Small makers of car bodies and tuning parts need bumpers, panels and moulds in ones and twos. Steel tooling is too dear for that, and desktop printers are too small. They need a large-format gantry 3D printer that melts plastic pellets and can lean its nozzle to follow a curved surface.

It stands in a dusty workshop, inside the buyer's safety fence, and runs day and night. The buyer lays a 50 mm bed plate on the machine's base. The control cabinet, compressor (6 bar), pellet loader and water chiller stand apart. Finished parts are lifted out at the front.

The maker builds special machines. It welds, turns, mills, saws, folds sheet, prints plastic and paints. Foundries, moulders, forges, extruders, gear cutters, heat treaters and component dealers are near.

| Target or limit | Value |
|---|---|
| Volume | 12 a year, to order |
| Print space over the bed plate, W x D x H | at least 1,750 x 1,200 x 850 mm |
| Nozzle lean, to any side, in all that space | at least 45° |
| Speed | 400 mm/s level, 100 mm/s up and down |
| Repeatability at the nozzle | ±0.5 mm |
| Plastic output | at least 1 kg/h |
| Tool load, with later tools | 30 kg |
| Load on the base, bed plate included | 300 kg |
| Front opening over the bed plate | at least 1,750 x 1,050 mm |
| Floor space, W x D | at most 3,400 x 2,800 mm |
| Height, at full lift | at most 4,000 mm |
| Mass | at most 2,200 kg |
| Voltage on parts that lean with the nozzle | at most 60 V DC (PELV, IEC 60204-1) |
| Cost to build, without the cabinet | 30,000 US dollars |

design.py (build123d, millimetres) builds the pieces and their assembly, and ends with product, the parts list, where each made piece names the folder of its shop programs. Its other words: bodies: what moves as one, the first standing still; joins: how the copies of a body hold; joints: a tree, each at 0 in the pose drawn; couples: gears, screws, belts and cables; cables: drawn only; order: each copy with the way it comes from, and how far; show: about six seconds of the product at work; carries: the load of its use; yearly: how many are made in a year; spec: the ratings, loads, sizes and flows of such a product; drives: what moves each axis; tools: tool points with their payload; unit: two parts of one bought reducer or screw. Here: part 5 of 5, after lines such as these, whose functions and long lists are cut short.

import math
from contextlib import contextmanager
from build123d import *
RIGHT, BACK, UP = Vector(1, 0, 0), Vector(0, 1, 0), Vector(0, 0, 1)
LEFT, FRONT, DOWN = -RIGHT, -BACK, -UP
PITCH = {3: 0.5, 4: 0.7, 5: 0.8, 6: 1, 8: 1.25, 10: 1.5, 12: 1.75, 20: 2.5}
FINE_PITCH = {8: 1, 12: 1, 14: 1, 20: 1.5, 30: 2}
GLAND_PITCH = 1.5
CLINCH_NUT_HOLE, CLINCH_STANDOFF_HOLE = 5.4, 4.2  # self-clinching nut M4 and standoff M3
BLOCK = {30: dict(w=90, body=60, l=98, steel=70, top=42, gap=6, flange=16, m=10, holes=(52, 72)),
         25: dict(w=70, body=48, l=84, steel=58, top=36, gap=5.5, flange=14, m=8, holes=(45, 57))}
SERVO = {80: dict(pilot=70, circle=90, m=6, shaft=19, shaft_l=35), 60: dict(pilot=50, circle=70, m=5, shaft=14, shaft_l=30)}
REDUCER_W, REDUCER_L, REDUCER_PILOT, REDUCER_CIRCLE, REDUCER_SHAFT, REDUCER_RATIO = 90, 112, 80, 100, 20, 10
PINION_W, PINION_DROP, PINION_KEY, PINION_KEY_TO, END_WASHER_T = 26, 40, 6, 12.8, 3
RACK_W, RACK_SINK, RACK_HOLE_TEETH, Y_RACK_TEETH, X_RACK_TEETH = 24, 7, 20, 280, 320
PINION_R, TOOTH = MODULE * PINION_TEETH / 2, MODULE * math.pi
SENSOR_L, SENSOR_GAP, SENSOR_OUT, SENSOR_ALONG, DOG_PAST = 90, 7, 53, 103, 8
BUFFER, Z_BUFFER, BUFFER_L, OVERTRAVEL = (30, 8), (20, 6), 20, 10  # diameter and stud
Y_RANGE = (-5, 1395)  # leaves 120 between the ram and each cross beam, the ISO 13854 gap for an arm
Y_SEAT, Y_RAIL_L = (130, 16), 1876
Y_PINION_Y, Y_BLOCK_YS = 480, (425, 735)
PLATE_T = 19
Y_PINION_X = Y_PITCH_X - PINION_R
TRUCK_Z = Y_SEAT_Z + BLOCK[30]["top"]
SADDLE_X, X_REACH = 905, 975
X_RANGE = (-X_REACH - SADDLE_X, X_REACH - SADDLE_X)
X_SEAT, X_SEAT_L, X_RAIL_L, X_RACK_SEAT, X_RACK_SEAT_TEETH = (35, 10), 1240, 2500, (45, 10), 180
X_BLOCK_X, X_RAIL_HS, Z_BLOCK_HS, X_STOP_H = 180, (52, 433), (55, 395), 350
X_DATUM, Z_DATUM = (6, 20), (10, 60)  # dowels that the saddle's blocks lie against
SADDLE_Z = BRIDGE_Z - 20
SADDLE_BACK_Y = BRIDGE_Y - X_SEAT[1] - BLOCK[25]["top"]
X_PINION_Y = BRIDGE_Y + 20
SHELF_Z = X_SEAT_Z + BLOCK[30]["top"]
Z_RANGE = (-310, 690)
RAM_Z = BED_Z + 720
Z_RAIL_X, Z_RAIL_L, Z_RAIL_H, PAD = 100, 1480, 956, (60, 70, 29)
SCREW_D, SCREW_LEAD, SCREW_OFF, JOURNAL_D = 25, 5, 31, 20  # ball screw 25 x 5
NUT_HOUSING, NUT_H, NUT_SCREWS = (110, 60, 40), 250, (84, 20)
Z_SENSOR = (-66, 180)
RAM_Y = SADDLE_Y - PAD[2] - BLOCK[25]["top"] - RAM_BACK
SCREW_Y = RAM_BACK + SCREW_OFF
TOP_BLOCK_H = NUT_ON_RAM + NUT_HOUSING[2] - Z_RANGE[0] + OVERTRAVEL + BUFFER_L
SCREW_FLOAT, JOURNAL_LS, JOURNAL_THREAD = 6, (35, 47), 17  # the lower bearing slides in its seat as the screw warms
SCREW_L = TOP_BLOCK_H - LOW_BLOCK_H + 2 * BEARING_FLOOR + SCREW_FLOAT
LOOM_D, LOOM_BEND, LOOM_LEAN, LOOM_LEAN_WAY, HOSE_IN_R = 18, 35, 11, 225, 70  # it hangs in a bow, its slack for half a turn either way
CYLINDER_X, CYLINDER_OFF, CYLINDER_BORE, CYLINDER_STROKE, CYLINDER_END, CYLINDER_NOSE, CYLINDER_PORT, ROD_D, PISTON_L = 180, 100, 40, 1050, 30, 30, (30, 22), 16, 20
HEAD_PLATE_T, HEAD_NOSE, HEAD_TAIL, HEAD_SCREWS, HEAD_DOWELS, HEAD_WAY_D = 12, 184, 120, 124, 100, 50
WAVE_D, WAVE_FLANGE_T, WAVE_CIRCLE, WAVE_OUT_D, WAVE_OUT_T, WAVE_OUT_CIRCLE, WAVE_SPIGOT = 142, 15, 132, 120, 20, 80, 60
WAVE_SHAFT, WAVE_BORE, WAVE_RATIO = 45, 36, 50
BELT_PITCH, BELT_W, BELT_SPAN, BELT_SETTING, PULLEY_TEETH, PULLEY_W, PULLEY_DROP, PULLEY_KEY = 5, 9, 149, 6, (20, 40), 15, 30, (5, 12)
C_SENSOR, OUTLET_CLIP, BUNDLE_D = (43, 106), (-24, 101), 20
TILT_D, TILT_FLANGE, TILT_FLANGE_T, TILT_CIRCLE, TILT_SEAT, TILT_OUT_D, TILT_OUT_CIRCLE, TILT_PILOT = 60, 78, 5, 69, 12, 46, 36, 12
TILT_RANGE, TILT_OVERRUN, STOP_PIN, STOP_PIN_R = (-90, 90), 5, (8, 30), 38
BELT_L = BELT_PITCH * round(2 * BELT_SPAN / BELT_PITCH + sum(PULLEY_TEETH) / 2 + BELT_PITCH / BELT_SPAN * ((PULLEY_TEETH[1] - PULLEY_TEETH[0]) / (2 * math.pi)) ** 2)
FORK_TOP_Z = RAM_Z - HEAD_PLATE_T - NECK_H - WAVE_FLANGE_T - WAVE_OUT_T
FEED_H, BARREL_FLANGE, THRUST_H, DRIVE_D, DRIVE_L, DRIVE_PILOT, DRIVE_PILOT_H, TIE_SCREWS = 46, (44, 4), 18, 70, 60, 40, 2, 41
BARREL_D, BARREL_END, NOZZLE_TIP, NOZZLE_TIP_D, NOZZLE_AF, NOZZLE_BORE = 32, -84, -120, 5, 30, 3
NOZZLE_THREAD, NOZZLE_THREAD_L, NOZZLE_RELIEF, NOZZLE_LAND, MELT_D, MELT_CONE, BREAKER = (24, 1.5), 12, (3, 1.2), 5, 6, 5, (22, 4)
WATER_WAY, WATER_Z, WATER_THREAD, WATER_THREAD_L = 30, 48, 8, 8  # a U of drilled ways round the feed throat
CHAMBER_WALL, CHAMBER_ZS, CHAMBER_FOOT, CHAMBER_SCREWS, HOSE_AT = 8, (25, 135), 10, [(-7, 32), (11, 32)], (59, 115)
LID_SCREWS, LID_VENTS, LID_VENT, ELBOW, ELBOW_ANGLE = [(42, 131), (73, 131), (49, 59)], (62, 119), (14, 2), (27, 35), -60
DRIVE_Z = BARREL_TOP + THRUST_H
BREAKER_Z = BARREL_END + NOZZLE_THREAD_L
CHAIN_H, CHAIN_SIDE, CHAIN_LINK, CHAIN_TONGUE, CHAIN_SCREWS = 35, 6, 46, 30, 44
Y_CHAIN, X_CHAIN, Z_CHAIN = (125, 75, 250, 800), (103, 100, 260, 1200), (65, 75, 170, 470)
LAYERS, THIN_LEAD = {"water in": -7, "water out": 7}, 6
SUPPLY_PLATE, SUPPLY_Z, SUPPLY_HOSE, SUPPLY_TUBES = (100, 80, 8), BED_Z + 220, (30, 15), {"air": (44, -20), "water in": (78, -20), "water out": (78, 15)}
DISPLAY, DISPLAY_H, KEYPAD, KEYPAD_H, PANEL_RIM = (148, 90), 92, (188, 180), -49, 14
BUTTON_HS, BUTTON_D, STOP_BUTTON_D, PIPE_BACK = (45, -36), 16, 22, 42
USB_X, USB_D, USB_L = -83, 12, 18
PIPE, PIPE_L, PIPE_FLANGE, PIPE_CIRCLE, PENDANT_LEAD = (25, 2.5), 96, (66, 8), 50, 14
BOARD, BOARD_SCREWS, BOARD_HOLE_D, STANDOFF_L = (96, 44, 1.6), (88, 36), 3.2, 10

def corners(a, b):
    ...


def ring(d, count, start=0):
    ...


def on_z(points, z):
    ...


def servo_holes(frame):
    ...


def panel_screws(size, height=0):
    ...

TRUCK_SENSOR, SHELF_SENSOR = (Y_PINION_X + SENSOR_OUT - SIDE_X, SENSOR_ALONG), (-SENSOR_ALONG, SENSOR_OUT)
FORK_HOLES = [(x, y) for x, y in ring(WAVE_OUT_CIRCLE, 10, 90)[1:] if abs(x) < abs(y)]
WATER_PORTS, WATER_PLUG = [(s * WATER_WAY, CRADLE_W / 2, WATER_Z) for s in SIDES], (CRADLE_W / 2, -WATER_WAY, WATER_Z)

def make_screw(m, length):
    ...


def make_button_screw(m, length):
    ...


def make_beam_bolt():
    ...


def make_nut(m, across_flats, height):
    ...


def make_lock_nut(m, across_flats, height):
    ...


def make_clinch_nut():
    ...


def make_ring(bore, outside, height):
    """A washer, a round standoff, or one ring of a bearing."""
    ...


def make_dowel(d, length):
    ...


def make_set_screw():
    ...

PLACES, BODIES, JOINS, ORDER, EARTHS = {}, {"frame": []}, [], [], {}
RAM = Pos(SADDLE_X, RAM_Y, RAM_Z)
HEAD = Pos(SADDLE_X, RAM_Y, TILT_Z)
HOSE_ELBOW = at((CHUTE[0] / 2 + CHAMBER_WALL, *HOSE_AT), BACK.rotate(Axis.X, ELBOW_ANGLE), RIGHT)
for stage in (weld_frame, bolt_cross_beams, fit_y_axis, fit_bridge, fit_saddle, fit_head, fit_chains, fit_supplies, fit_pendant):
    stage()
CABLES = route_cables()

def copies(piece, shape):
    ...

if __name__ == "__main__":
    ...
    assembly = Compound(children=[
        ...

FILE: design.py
        *copies("Bolt M16x170", make_beam_bolt()),  # Bolt M16x170
        *copies("Button screw M3x8", make_button_screw(3, 8)),  # Button screw M3x8
        *copies("Button screw M4x8", make_button_screw(4, 8)),  # Button screw M4x8
        *copies("Button screw M5x10", make_button_screw(5, 10)),  # Button screw M5x10
        *copies("Button screw M5x12", make_button_screw(5, 12)),  # Button screw M5x12
        *copies("Button screw M6x16", make_button_screw(6, 16)),  # Button screw M6x16
        *copies("Button screw M6x20", make_button_screw(6, 20)),  # Button screw M6x20
        *copies("Clinch nut M4", make_clinch_nut()),  # Clinch nut M4

        *copies("Clinch standoff M3x10", make_ring(3, CLINCH_STANDOFF_HOLE, STANDOFF_L)),  # Clinch standoff M3x10
        *copies("Dog M8x8", make_button_screw(8, 8)),  # Dog M8x8
        *copies("Dowel 6x20", make_dowel(6, 20)),  # Dowel 6x20
        *copies("Dowel 8x30", make_dowel(8, 30)),  # Dowel 8x30
        *copies("Dowel 10x60", make_dowel(*Z_DATUM)),  # Dowel 10x60
        *copies("Lock nut M3", make_lock_nut(3, 5.5, 4)),  # Lock nut M3
        *copies("Lock nut M5", make_lock_nut(5, 8, 6.2)),  # Lock nut M5
        *copies("Nut M16", make_nut(16, 24, 14.8)),  # Nut M16
        *copies("Screw M3x6", make_screw(3, 6)),  # Screw M3x6
        *copies("Screw M3x16", make_screw(3, 16)),  # Screw M3x16
        *copies("Screw M4x12", make_screw(4, 12)),  # Screw M4x12
        *copies("Screw M4x16", make_screw(4, 16)),  # Screw M4x16
        *copies("Screw M4x35", make_screw(4, 35)),  # Screw M4x35
        *copies("Screw M5x16", make_screw(5, 16)),  # Screw M5x16
        *copies("Screw M5x25", make_screw(5, 25)),  # Screw M5x25
        *copies("Screw M5x30", make_screw(5, 30)),  # Screw M5x30
        *copies("Screw M5x65", make_screw(5, 65)),  # Screw M5x65
        *copies("Screw M5x75", make_screw(5, 75)),  # Screw M5x75
        *copies("Screw M6x12", make_screw(6, 12)),  # Screw M6x12
        *copies("Screw M6x20", make_screw(6, 20)),  # Screw M6x20
        *copies("Screw M6x25", make_screw(6, 25)),  # Screw M6x25
        *copies("Screw M6x40", make_screw(6, 40)),  # Screw M6x40
        *copies("Screw M8x20", make_screw(8, 20)),  # Screw M8x20
        *copies("Screw M8x25", make_screw(8, 25)),  # Screw M8x25
        *copies("Screw M8x30", make_screw(8, 30)),  # Screw M8x30
        *copies("Screw M8x50", make_screw(8, 50)),  # Screw M8x50
        *copies("Screw M8x60", make_screw(8, 60)),  # Screw M8x60
        *copies("Screw M8x80", make_screw(8, 80)),  # Screw M8x80
        *copies("Screw M10x20", make_screw(10, 20)),  # Screw M10x20
        *copies("Screw M10x35", make_screw(10, 35)),  # Screw M10x35
        *copies("Screw M10x40", make_screw(10, 40)),  # Screw M10x40
        *copies("Set screw M4x5", make_set_screw()),  # Set screw M4x5
        *copies("Washer M5", make_ring(5.3, 10, 1)),  # Washer M5
        *copies("Washer M8", make_ring(8.4, 16, 1.6)),  # Washer M8
        *copies("Washer M10", make_ring(10.5, 20, 2)),  # Washer M10
        *copies("Washer M16", make_ring(17, 30, 3)),  # Washer M16
    ])


# ---------------------------------------------------------------- product

def made(material, finish, *pieces):
    return {piece: {"folder": piece.lower().replace(" ", "_"), "material": material, "finish": finish} for piece in pieces}


def bought(name, finish, grams, threads=(), material="steel"):
    return {"bought": name, "finish": finish, "material": material, "grams": grams, "threads": list(threads)}


def threads(points, way, d, length, pitch=None, male=False):
    return [{"male": male, "d": d, "pitch": pitch or PITCH[d], "from": Vector(p), "to": Vector(p) + way * length} for p in points]


def stud(d, z0, z1, pitch=None):
    return threads([(0, 0, z0)], UP, d, z1 - z0, pitch, male=True)


def hinge(name, on, moves, point, axis=UP, **more):
    return {"name": name, "type": "hinge", "on": on, "moves": moves, "at": point, "axis": axis, **more}


STEEL, ALUMINIUM, BLACK, PALE = "mild steel S235", "aluminium 6061-T6", "#191b20 paint", "#d5d6cb paint"
STANDARD = {"Screw M": "ISO4762 M", "Button screw M": "ISO7380 M", "Dog M": "ISO7380 M", "Set screw M": "ISO4026 M", "Bolt M": "ISO4017 M",
            "Nut M": "ISO4032 M", "Lock nut M": "ISO10511 M", "Clinch nut M": "CLINCH M", "Clinch standoff M": "STANDOFF M", "Washer M": "ISO7089 M", "Dowel ": "ISO2338 "}
Y_GUIDE, X_GUIDE, Z_GUIDE = [f"linear guide HGW{size}CC, rail {length} long with two blocks" for size, length in ((30, Y_RAIL_L), (25, X_RAIL_L), (25, Z_RAIL_L))]
Y_SERVO = "AC servo motor 80 frame 230 V 1000 W, 3.18 N m, 17-bit absolute encoder"
X_SERVO = "AC servo motor 80 frame 230 V 750 W, 2.39 N m, 17-bit absolute encoder"
Z_SERVO = "AC servo motor 60 frame 230 V 600 W, 1.91 N m, 17-bit absolute encoder, spring brake 2 N m"
C_SERVO = "AC servo motor 60 frame 230 V 200 W, 0.64 N m, 17-bit absolute encoder, keyed shaft"
REDUCER = "planetary reducer 90 frame 10:1, with clamp hub for a 19 shaft"
BALL_SCREW = "ball screw SFU2505 with machined ends and flanged nut"
CYLINDER = f"air cylinder, bore {CYLINDER_BORE}, stroke {CYLINDER_STROKE}"
WAVE = "hollow strain wave reducer size 32, 50:1, with crossed roller bearing"
TILT_DRIVE = "flat strain wave servo actuator 48 V 40 W, 100:1, with brake, encoder and CAN driver"
SCREW_DRIVE = "flat planetary servo actuator 48 V 170 W, 45:1, keyed hollow output, with encoder and CAN driver"
RACK_AXES = [("y left", "y", "bridge", (-Y_PINION_X, Y_PINION_Y, TRUCK_Z), "Y rack-1", 1),
             ("y right", "y", "bridge", (Y_PINION_X, Y_PINION_Y, TRUCK_Z), "Y rack-2", -1),
             ("x", "x", "saddle", (SADDLE_X, X_PINION_Y, SHELF_Z), "X rack-1", 1)]

PIECES = {
    **made(STEEL, BLACK, "Grid side", "Grid end", "Grid runner", "Outer rung", "Middle rung", "Outrigger", "Sill", "Side beam", "Cross beam", "Middle post", "Corner post",
           "Grid cap", "Sill cap", "Beam cap", "Gusset", "Small gusset", "Lap plate", "Post sleeve", "Foot plate", "Y seat", "Mirrored Y seat", "Stop block", "Stop plate", "Tray bracket",
           "Connector shelf", "Gland plate", "Supply plate", "Pendant arm", "Arm stub", "Pendant pipe", "Pipe flange",
           "Left truck", "Right truck", "Front web", "Rear web", "Bridge bottom", "Bridge top", "Bridge rib", "Bridge cheek", "Bridge foot", "X seat", "Rack seat",
           "Saddle plate", "Drive shelf", "Cylinder bracket", "Chain arm", "Ram tube", "Lower ram plate", "Upper ram plate", "Ram flange", "Ram cap", "Rod lug"),
    **made(STEEL, "blackened steel", "Block pad", "Bearing cap", "End washer"),
    **made("steel C45", "blackened steel", "Bearing spacer", "Trunnion"),
    **made("case-hardening steel 16MnCr5", "blackened steel", "Pinion"),
    **made("alloy steel 42CrMo4", "steel", "Barrel", "Extruder screw", "Breaker plate", "Nozzle"),
    **made(ALUMINIUM, "black anodised aluminium", "Motor plate", "Nut housing", "Bearing block", "Thrust housing"),
    **made(ALUMINIUM, "aluminium", "Head plate", "Guard tube", "Feed block", "Pellet chamber", "Pendant yoke"),
    **made(ALUMINIUM, PALE, "Neck ring", "Fork"),
    **made(ALUMINIUM, "white paint", "Cradle"),
    **made("aluminium 5052-H32", PALE, "Head cover", "Arm cover"),
    **made("galvanised steel DX51D", "zinc steel", "Y tray", "X tray"),
    **made("stainless steel 304", "stainless steel", "Vent lid", "Fan bracket", "Outlet bracket", "Pellet pipe"),
    **made("steel DC01", BLACK, "Chain guide", "Terminal cover"),
    **made("steel DC01", "#70737a paint", "Pendant case", "Pendant lid"),
    **made("steel DC01", "#5d6068 paint", "Bezel"),
    **made("ASA", "black plastic", "Pinion guard"),
    **made("FR4", "green plastic", "IO board", "Splitter board"),
    **made("steel DC01", BLACK, "Loom hanger"),
    **{piece: {"bought": piece.replace(word, standard), "finish": "blackened steel"} for piece in PLACES for word, standard in STANDARD.items() if piece.startswith(word)},
    "Foot nut": {"bought": "ISO4035 M20"},
    "Sensor nut": {"bought": "ISO4035 M12x1"},
    "Dog nut": {"bought": "ISO4035 M8"},
    "Hanger screw with thread lock": {"bought": "ISO7380 M4x8", "finish": "blackened steel"},
    "Gland M12": {"bought": "GLAND M12"},
    "Gland M16": {"bought": "GLAND M16"},
    "Gland M25": bought("cable gland M25x1.5", "black plastic", 18, stud(25, 0, -8, GLAND_PITCH), "PA6"),
    "Rod nut": {"bought": "ISO4035 M12x1.25"},
    "Screw locknut": bought("bearing locknut M20x1 with locking set screw", "blackened steel", 36, threads([(0, 0, 0)], UP, JOURNAL_D, 10, 1)),
    "USB socket nut": {"bought": "ISO4035 M12x1"},
    "Push button nut": {"bought": "ISO4035 M16x1"},
    "Stop button nut": bought("ring nut M22x1", "black plastic", 3, threads([(0, 0, 0)], UP, STOP_BUTTON_D, 6, 1), "PA6"),
    "Levelling foot": bought("levelling foot M20, pad 80", "blackened steel", 420, stud(20, 16, 80)),
    "Standoff": bought("hexagon standoff M3x10, male and female", "brass", 2, stud(3, 0, -6) + threads([(0, 0, STANDOFF_L)], DOWN, 3, 7), "brass"),
    "Pinion key": bought("parallel key DIN 6885 A 6x6x20", "steel", 5),
    "Screw key": bought("parallel key DIN 6885 A 5x5x20", "steel", 4),
    "Barrel key": bought("parallel key DIN 6885 A 5x5x25", "steel", 5),
    "Pulley key": bought("parallel key DIN 6885 A 5x5x12", "steel", 2),
    **{f"{size} {half} ring": {"bought": f"BEARING {size}"} for size in (6004, 6005) for half in ("inner", "outer")},
    "7004 inner ring": bought("angular contact ball bearing 7004, sealed", "steel", 24),
    "7004 outer ring": bought("angular contact ball bearing 7004, sealed", "steel", 44),
    "Thrust bearing shaft washer": bought("thrust ball bearing 51102", "steel", 15),
    "Thrust bearing housing washer": bought("thrust ball bearing 51102", "steel", 8),
    "Y rail": bought(Y_GUIDE, "steel", 8400),
    "Y block": bought(Y_GUIDE, "blackened steel", 1090, threads(on_z(corners(*BLOCK[30]["holes"]), BLOCK[30]["top"]), DOWN, 10, BLOCK[30]["flange"])),
    "X rail": bought(X_GUIDE, "chrome", 8000),
    "Z rail": bought(Z_GUIDE, "steel", 4750),
    **{piece: bought(name, "blackened steel", 590, threads(on_z(corners(*BLOCK[25]["holes"]), BLOCK[25]["top"]), DOWN, 8, BLOCK[25]["flange"]))
       for piece, name in (("X block", X_GUIDE), ("Z block", Z_GUIDE))},
    "Y rack": bought(f"hardened gear rack module 2, 24 x 24, {Y_RACK_TEETH} teeth", "blackened steel", 7100),
    "X rack": bought(f"hardened gear rack module 2, 24 x 24, {X_RACK_TEETH} teeth", "blackened steel", 8100),
    **{f"{axis} {half}": bought(name, finish, grams) for axis, name, masses in (("Y", Y_SERVO, (2500, 900)), ("X", X_SERVO, (2100, 700)), ("Z", Z_SERVO, (1900, 600)), ("C", C_SERVO, (620, 200)))
       for half, finish, grams in zip(("servo", "rotor"), ("black paint", "steel"), masses)},
    "Reducer": bought(REDUCER, "aluminium", 1900, threads(on_z(ring(REDUCER_CIRCLE, 4, 45), 0), UP, 6, 10) + threads(on_z(servo_holes(80), REDUCER_L), DOWN, 6, 16)),
    "Reducer output": bought(REDUCER, "steel", 800, threads([(0, 0, 0.5 - PINION_DROP)], UP, 6, 16)),
    "Reducer input": bought(REDUCER, "steel", 220),
    "Ball screw": bought(BALL_SCREW, "steel", 4200, stud(JOURNAL_D, JOURNAL_LS[1] - JOURNAL_THREAD, JOURNAL_LS[1], 1)
                         + stud(JOURNAL_D, JOURNAL_THREAD - SCREW_L - JOURNAL_LS[0], -SCREW_L - JOURNAL_LS[0], 1)),
    "Ball nut": bought(BALL_SCREW, "steel", 380),
    "Coupling": bought("Oldham clamp coupling 40 x 50, bores 14, 9 N m", "aluminium", 130, material="aluminium"),
    "Balance cylinder": bought(CYLINDER, "#d9dad0 paint", 1500, stud(CYLINDER_NOSE, 0, -24, FINE_PITCH[CYLINDER_NOSE]), "aluminium"),
    "Piston rod": bought(CYLINDER, "chrome", 2300, stud(12, 0, -36, 1.25)),
    "Balance valve": bought("relieving air regulator with check valve, 5 bar", "black paint", 190, material="aluminium"),
    "Air coupling": bought("push-in bulkhead air coupling 6 mm, M14x1", "brass", 33, stud(14, 0, -SUPPLY_PLATE[2], FINE_PITCH[14]), "brass"),
    "Hose coupling": bought("bulkhead hose coupling 16 mm, M20x1.5, with hose clips", "aluminium", 16, stud(20, 0, -SUPPLY_PLATE[2], FINE_PITCH[20]), "aluminium"),
    "Water coupling": bought("push-in bulkhead water coupling 6 mm, M14x1", "chrome", 33, stud(14, 0, -SUPPLY_PLATE[2], FINE_PITCH[14]), "brass"),
    "Water fitting": bought("push-in water fitting 6 mm, M8x1, with O-ring", "chrome", 11, stud(WATER_THREAD, 0, -6, FINE_PITCH[WATER_THREAD]), "stainless steel"),
    "Screw plug": bought("screw plug M8x1, with O-ring", "chrome", 4, stud(WATER_THREAD, 0, -WATER_THREAD_L / 2, FINE_PITCH[WATER_THREAD]), "stainless steel"),
    "Hose elbow": bought("lockable swivel elbow M20x1.5 with hose tail 16 mm and hose clip", "aluminium", 35, stud(20, 0, -CHAMBER_WALL, FINE_PITCH[20]), "aluminium"),
    "Hose swivel": bought("full-bore swivel coupling, ferrule for a 16 tube to hose tail 16 mm, with smooth low-profile hose clip", "aluminium", 45, material="aluminium"),
    **{piece: bought(f"polyurethane buffer {d} x {BUFFER_L} with steel stud M{m}", "black rubber", grams, stud(m, 0, -10), "TPU")
       for piece, (d, m), grams in (("Buffer", BUFFER, 30), ("Z buffer", Z_BUFFER, 14))},
    "Limit sensor": bought("inductive sensor M12x1 24 V, range 4 mm, NC, with keyed plug", "steel", 45, stud(12, 0, SENSOR_L - 4, FINE_PITCH[12]), "brass"),
    "Cable bush": bought("push-in cable grommet for a 40 hole", "black rubber", 8, material="rubber"),
    **{piece: bought(f"rubber-lined P-clip DIN 3016 for {d} mm", "zinc steel", grams)
       for piece, d, grams in (("Lead clip", THIN_LEAD, 4), ("Cable clip", PENDANT_LEAD, 7), ("Loom clip", LOOM_D, 9), ("Bundle clip", BUNDLE_D, 10))},
    "Earth lug": bought("serrated earth ring terminal M4, for 2.5 mm2", "zinc steel", 1, material="copper"),
    "Pipe bush": bought("push-in cable grommet for a 20 hole", "black rubber", 4, material="rubber"),
    **{f"{axis} energy chain": bought(f"energy chain 25 x {w}, R{r}, {round((moving + math.pi * r + lying) / CHAIN_LINK)} links of {CHAIN_LINK}, with its moving end's bracket", "black plastic", grams, material="PA6")
       for axis, (w, r, moving, lying), grams in (("Y", Y_CHAIN, 1500), ("X", X_CHAIN, 1900), ("Z", Z_CHAIN, 780))},
    **{f"{axis} chain anchor": bought(f"fixed end bracket with cable-tie comb, size 25 x {chain[0]}", "zinc steel", grams)
       for axis, chain, grams in (("Y", Y_CHAIN, 92), ("X", X_CHAIN, 82), ("Z", Z_CHAIN, 64))},
    "Strain wave case": bought(WAVE, PALE, 1500),
    "Flexspline": bought(WAVE, "steel", 1000, threads(on_z(FORK_HOLES, -WAVE_FLANGE_T - WAVE_OUT_T), UP, 6, 15)),
    "Wave generator": bought(WAVE, "steel", 600),
    **{piece: bought(f"timing pulley HTD 5M, {teeth} teeth, bore {bore} with keyway", "aluminium", grams, threads([(bore / 2, 0, PULLEY_W / 2)], RIGHT, 4, 6), "aluminium")
       for piece, teeth, bore, grams in zip(("Motor pulley", "Hollow pulley"), PULLEY_TEETH, (SERVO[60]["shaft"], WAVE_SHAFT), (23, 58))},
    "Belt": bought(f"timing belt HTD {BELT_L}-{BELT_PITCH}M-{BELT_W}", "black rubber", 15, material="rubber"),
    "Tilt drive": bought(TILT_DRIVE, "aluminium", 470),
    "Tilt drive output": bought(TILT_DRIVE, "steel", 150, threads(on_z(ring(TILT_OUT_CIRCLE, 4, 45), 0), UP, 4, 9)),
    "Screw drive": bought(SCREW_DRIVE, "black paint", 680, threads(on_z(corners(TIE_SCREWS, TIE_SCREWS), 0), UP, 5, 12)),
    "Screw drive output": bought(SCREW_DRIVE, "steel", 200),
    "Band heater": bought("band heater 32 x 28, 48 V 200 W, with clamp, thermal fuse, and Pt1000 sensor on a lead of its own", "stainless steel", 90, material="stainless steel"),
    "Bead fan": bought("fan 30 x 10, 24 V 1.5 W", "black plastic", 8, material="PBT-GF30"),
    "Level sensor": bought("flat capacitive level sensor 24 V", "black plastic", 12, material="PBT-GF30"),
    "Base connector": bought("modular heavy-duty connector size 48 B, 500 V 16 A: bulkhead housing with latch, inserts and earth contact", "dark grey paint", 900, material="aluminium"),
    "Display": bought("panel display 5.6 inch, 24 V 5 W, RS-485, brass inserts", "#d8d8da plastic", 320, threads(on_z(panel_screws(DISPLAY), 0), UP, 3, 5), "ABS"),
    "Keypad": bought("panel keypad, 56 keys, 24 V 1 W, RS-485, brass inserts", "#d2d7dd plastic", 480, threads(on_z(panel_screws(KEYPAD), 0), UP, 3, 5), "ABS"),
    "USB socket": bought("USB-C panel socket M12x1, with lead and plug", "black plastic", 9, stud(USB_D, 0, -USB_L, FINE_PITCH[USB_D]), "PA6"),
    "Push button": bought("push button 16 mm, 24 V", "chrome", 25, stud(BUTTON_D, 0, -30, 1), "brass"),
    "Stop button": bought("emergency stop button 22 mm, two NC contacts, 24 V", "red plastic", 50, stud(STOP_BUTTON_D, 0, -40, 1), "PA6"),
    "Stop station": bought("emergency stop button in a slim box with cable gland, two NC contacts, 24 V", "yellow plastic", 120, material="PC"),
}
for piece, spot in (("Left truck", (-TRUCK_SENSOR[0], TRUCK_SENSOR[1])), ("Right truck", TRUCK_SENSOR), ("Drive shelf", SHELF_SENSOR), ("Saddle plate", Z_SENSOR)):
    PIECES[piece]["threads"] = threads(on_z([spot], 0), UP, 12, PLATE_T, FINE_PITCH[12])
PIECES["Head plate"]["threads"] = threads(on_z([C_SENSOR], 0), DOWN, 12, HEAD_PLATE_T, FINE_PITCH[12])
PIECES["Barrel"]["threads"] = threads([(0, 0, BARREL_END)], UP, NOZZLE_THREAD[0], NOZZLE_THREAD_L + 1, NOZZLE_THREAD[1])
PIECES["Nozzle"]["threads"] = stud(NOZZLE_THREAD[0], BARREL_END + 2.5, BREAKER_Z, NOZZLE_THREAD[1])

product = {
    "name": "Large gantry pellet 3D printer with swivel head",
    "yearly": 12,
    "pieces": PIECES,
    "bodies": BODIES,
    "joins": JOINS,
    "joints": [
        {"name": "y", "type": "slide", "on": "frame", "moves": "bridge", "at": (0, sum(Y_BLOCK_YS) / 2, TRUCK_Z), "axis": BACK, "range": Y_RANGE},
        {"name": "x", "type": "slide", "on": "bridge", "moves": "saddle", "at": (SADDLE_X, SADDLE_BACK_Y, SADDLE_Z + sum(X_RAIL_HS) / 2), "axis": RIGHT, "range": X_RANGE},
        {"name": "z", "type": "slide", "on": "saddle", "moves": "ram", "at": (SADDLE_X, RAM_Y + SCREW_Y, SADDLE_Z + NUT_H), "axis": UP, "range": Z_RANGE},
        hinge("c", "ram", "fork", (SADDLE_X, RAM_Y, FORK_TOP_Z), range=(-180, 180)),
        # It prints from upright to 60 degrees, which steepens the chute; to lean the other way, c turns the head round. Dowels stop a just past each end
        hinge("a", "fork", "extruder", HEAD.position, RIGHT, range=TILT_RANGE),
        hinge("e", "extruder", "auger", HEAD.position + UP * DRIVE_Z),
        *[hinge(f"{axis} {shaft}", body, f"{axis} {shaft}", point) for axis, _, body, point, *_ in RACK_AXES for shaft in ("pinion", "rotor")],
        hinge("z screw", "ram", "z screw", (SADDLE_X, RAM_Y + SCREW_Y, RAM_Z + TOP_BLOCK_H)),
        hinge("c input", "ram", "c input", RAM.position),
        hinge("c rotor", "ram", "c rotor", RAM.position + FRONT * BELT_SPAN),
    ],
    "couples": [
        *[{"follows": f"{axis} pinion", "drive": slide, "ratio": sign * math.degrees(1 / PINION_R), "between": [f"Pinion-{k}", on_rack]}
          for k, (axis, slide, _, _, on_rack, sign) in enumerate(RACK_AXES, 1)],
        *[{"follows": f"{axis} rotor", "drive": f"{axis} pinion", "ratio": REDUCER_RATIO, "between": [f"Reducer input-{k}", f"Reducer output-{k}"], "unit": True}
          for k, (axis, *_) in enumerate(RACK_AXES, 1)],
        {"follows": "z screw", "drive": "z", "ratio": 360 / SCREW_LEAD, "between": ["Ball screw-1", "Ball nut-1"], "unit": True},
        {"follows": "c input", "drive": "c", "ratio": -WAVE_RATIO, "between": ["Wave generator-1", "Flexspline-1"], "unit": True},
        {"follows": "c rotor", "drive": "c input", "between": ["Motor pulley-1", "Hollow pulley-1"], "belt": "Belt-1"},
    ],
    "drives": [
        # Y: 3.18 N m x 10 x 0.95 on a pinion of 20 mm radius, on each side; X: the same with 2.39 N m; Z: 1.91 N m x 0.9 on a lead of 5
        {"joint": "y", "by": ["Y servo-1", "Y rotor-1"], "rated": 1500, "peak": 4500, "speed": 400},
        {"joint": "y", "by": ["Y servo-2", "Y rotor-2"], "rated": 1500, "peak": 4500, "speed": 400},
        {"joint": "x", "by": ["X servo-1", "X rotor-1"], "rated": 1130, "peak": 3400, "speed": 400},
        # The two balance cylinders lift a further 1,050 N at 5 bar, which the rating leaves out
        {"joint": "z", "by": ["Z servo-1", "Z rotor-1"], "rated": 2160, "peak": 6400, "speed": 100, "brake": True},
        # C: 0.64 N m x 2 x 0.95, less the sealed reducer's drag of 0.85 N m, x 50
        {"joint": "c", "by": ["C servo-1", "C rotor-1"], "rated": 18, "peak": 120, "speed": 180},
        {"joint": "a", "by": ["Tilt drive-1", "Tilt drive output-1"], "rated": 5, "peak": 11, "speed": 120, "brake": True},
        # E: 0.54 N m at 3000 rpm x 45 x 0.85; the screw meters 0.4 cm3 a turn, about 1.6 kg/h
        {"joint": "e", "by": ["Screw drive-1", "Screw drive output-1"], "rated": 20, "peak": 40, "speed": 400},
    ],
    "tools": [{"on": "Nozzle-1", "at": HEAD.position + UP * NOZZLE_TIP, "payload_kg": 2},
              {"on": "Head plate-1", "at": RAM.position, "payload_kg": 30}],
    # The cabinet (380 V three-phase, 16 A; main switch, type B residual current breaker, and a breaker for each rail) stands apart and plugs into the base connector. Its rails:
    #   servo outputs, 230 V: Y left and Y right 5 A (15 peak), X 4.5 A (13.5), Z 3.5 A (10.5), C 1.6 A (4.8); a drive each, whose shielded hybrid cable
    #     ("y left", "y right", "x", "z", "c") carries phases, earth and encoder; "z" also carries the brake, 24 V 0.3 A from the drive's brake output
    #   48 V 15 A supply, cable "48 V" (two cores of 1.25 mm2 for each pole, on a contact each, and the CAN pair), through the splitter board: screw drive 4.2 A (9 peak), tilt drive and its brake 1 A (3 peak)
    #   a second 48 V 15 A supply behind the heater contactor, a solid-state relay for each zone, cable "heaters" (a pair of 1 mm2 for each zone, and the head's earth),
    #     through the splitter board: three bands of 4.2 A; no mains goes through the swivel, and the chiller's flow switch holds the contactor in
    #   24 V 5 A supply: cable "bus" (with RS-485) to the head's IO board, which reads three Pt1000 and the level sensor, switches the two fans and passes C's home sensor
    #     on to its drive; four "sensor" cables from the limit inputs of the drives; the orange lead to the pendant's IO board, display, keypad and buttons
    #   stop: the pendant's button, the two stations and the site's fence door or light curtain have two channels each to the safety relay. It opens the heater contactor and
    #     has all drives brake under power (category 1 of IEC 60204-1; the bridge stands within 20 mm); 0.3 s later it takes their torque off, cuts 48 V and drops the brakes.
    #     If the mains fails, the X and Y drives short their motors through dynamic brakes
    #   earth: frame, both trucks, saddle, ram and extruder have a screw and a green and yellow wire each
    # The leads "48 V", "heaters" and "io" are PUR robot cables for a twist of 180 degrees a metre either way; the water tubes are polyurethane
    "cables": CABLES,
    # Each weldment is stress-relieved, milled, tapped and painted between its last weld and its first screw
    "order": ORDER,
    "show": [
        {"move": {"x": -400, "y": 200, "z": -280, "e": 240}, "seconds": 1.2},
        {"move": {"x": -1500, "e": 880}, "seconds": 1.6, "steady": True},
        {"move": {"y": 1000, "c": 90, "a": 45, "e": 1440}, "seconds": 1.4, "steady": True},
        {"move": {"x": -400, "z": 100, "c": -90, "e": 2080}, "seconds": 1.6, "steady": True},
        {"move": {"y": 200, "z": 450, "a": 10, "e": 2640}, "seconds": 1.4, "steady": True},
        {"move": {"x": 0, "y": 0, "z": 0, "c": 0, "a": 0}, "seconds": 1.2},
    ],
    "carries": [{"on": ["Grid runner-1", "Grid runner-2"], "newtons": 3000}],
    "spec": {
        "grams": 1860000,
        "volts": 230, "watts": 5000, "hot": {"Band heater-1": 160, "Band heater-2": 200, "Band heater-3": 220},
        "loads": [{"joint": "e", "newton_metres": 20}, {"in": "Barrel-1", "bar": 80}],
        "flows": [{"of": "plastic pellets and melt", "bar": 0, "in": (HEAD * HOSE_ELBOW * Pos(ELBOW[1] - 5, 0, ELBOW[0])).position, "out": HEAD.position + UP * (NOZZLE_TIP + 1), "bore": NOZZLE_BORE},
                  {"of": "water with glycol", "bar": 3, "in": HEAD.position + WATER_PORTS[0] + BACK * 15, "out": HEAD.position + WATER_PORTS[1] + BACK * 15, "bore": 4}],
    },
}
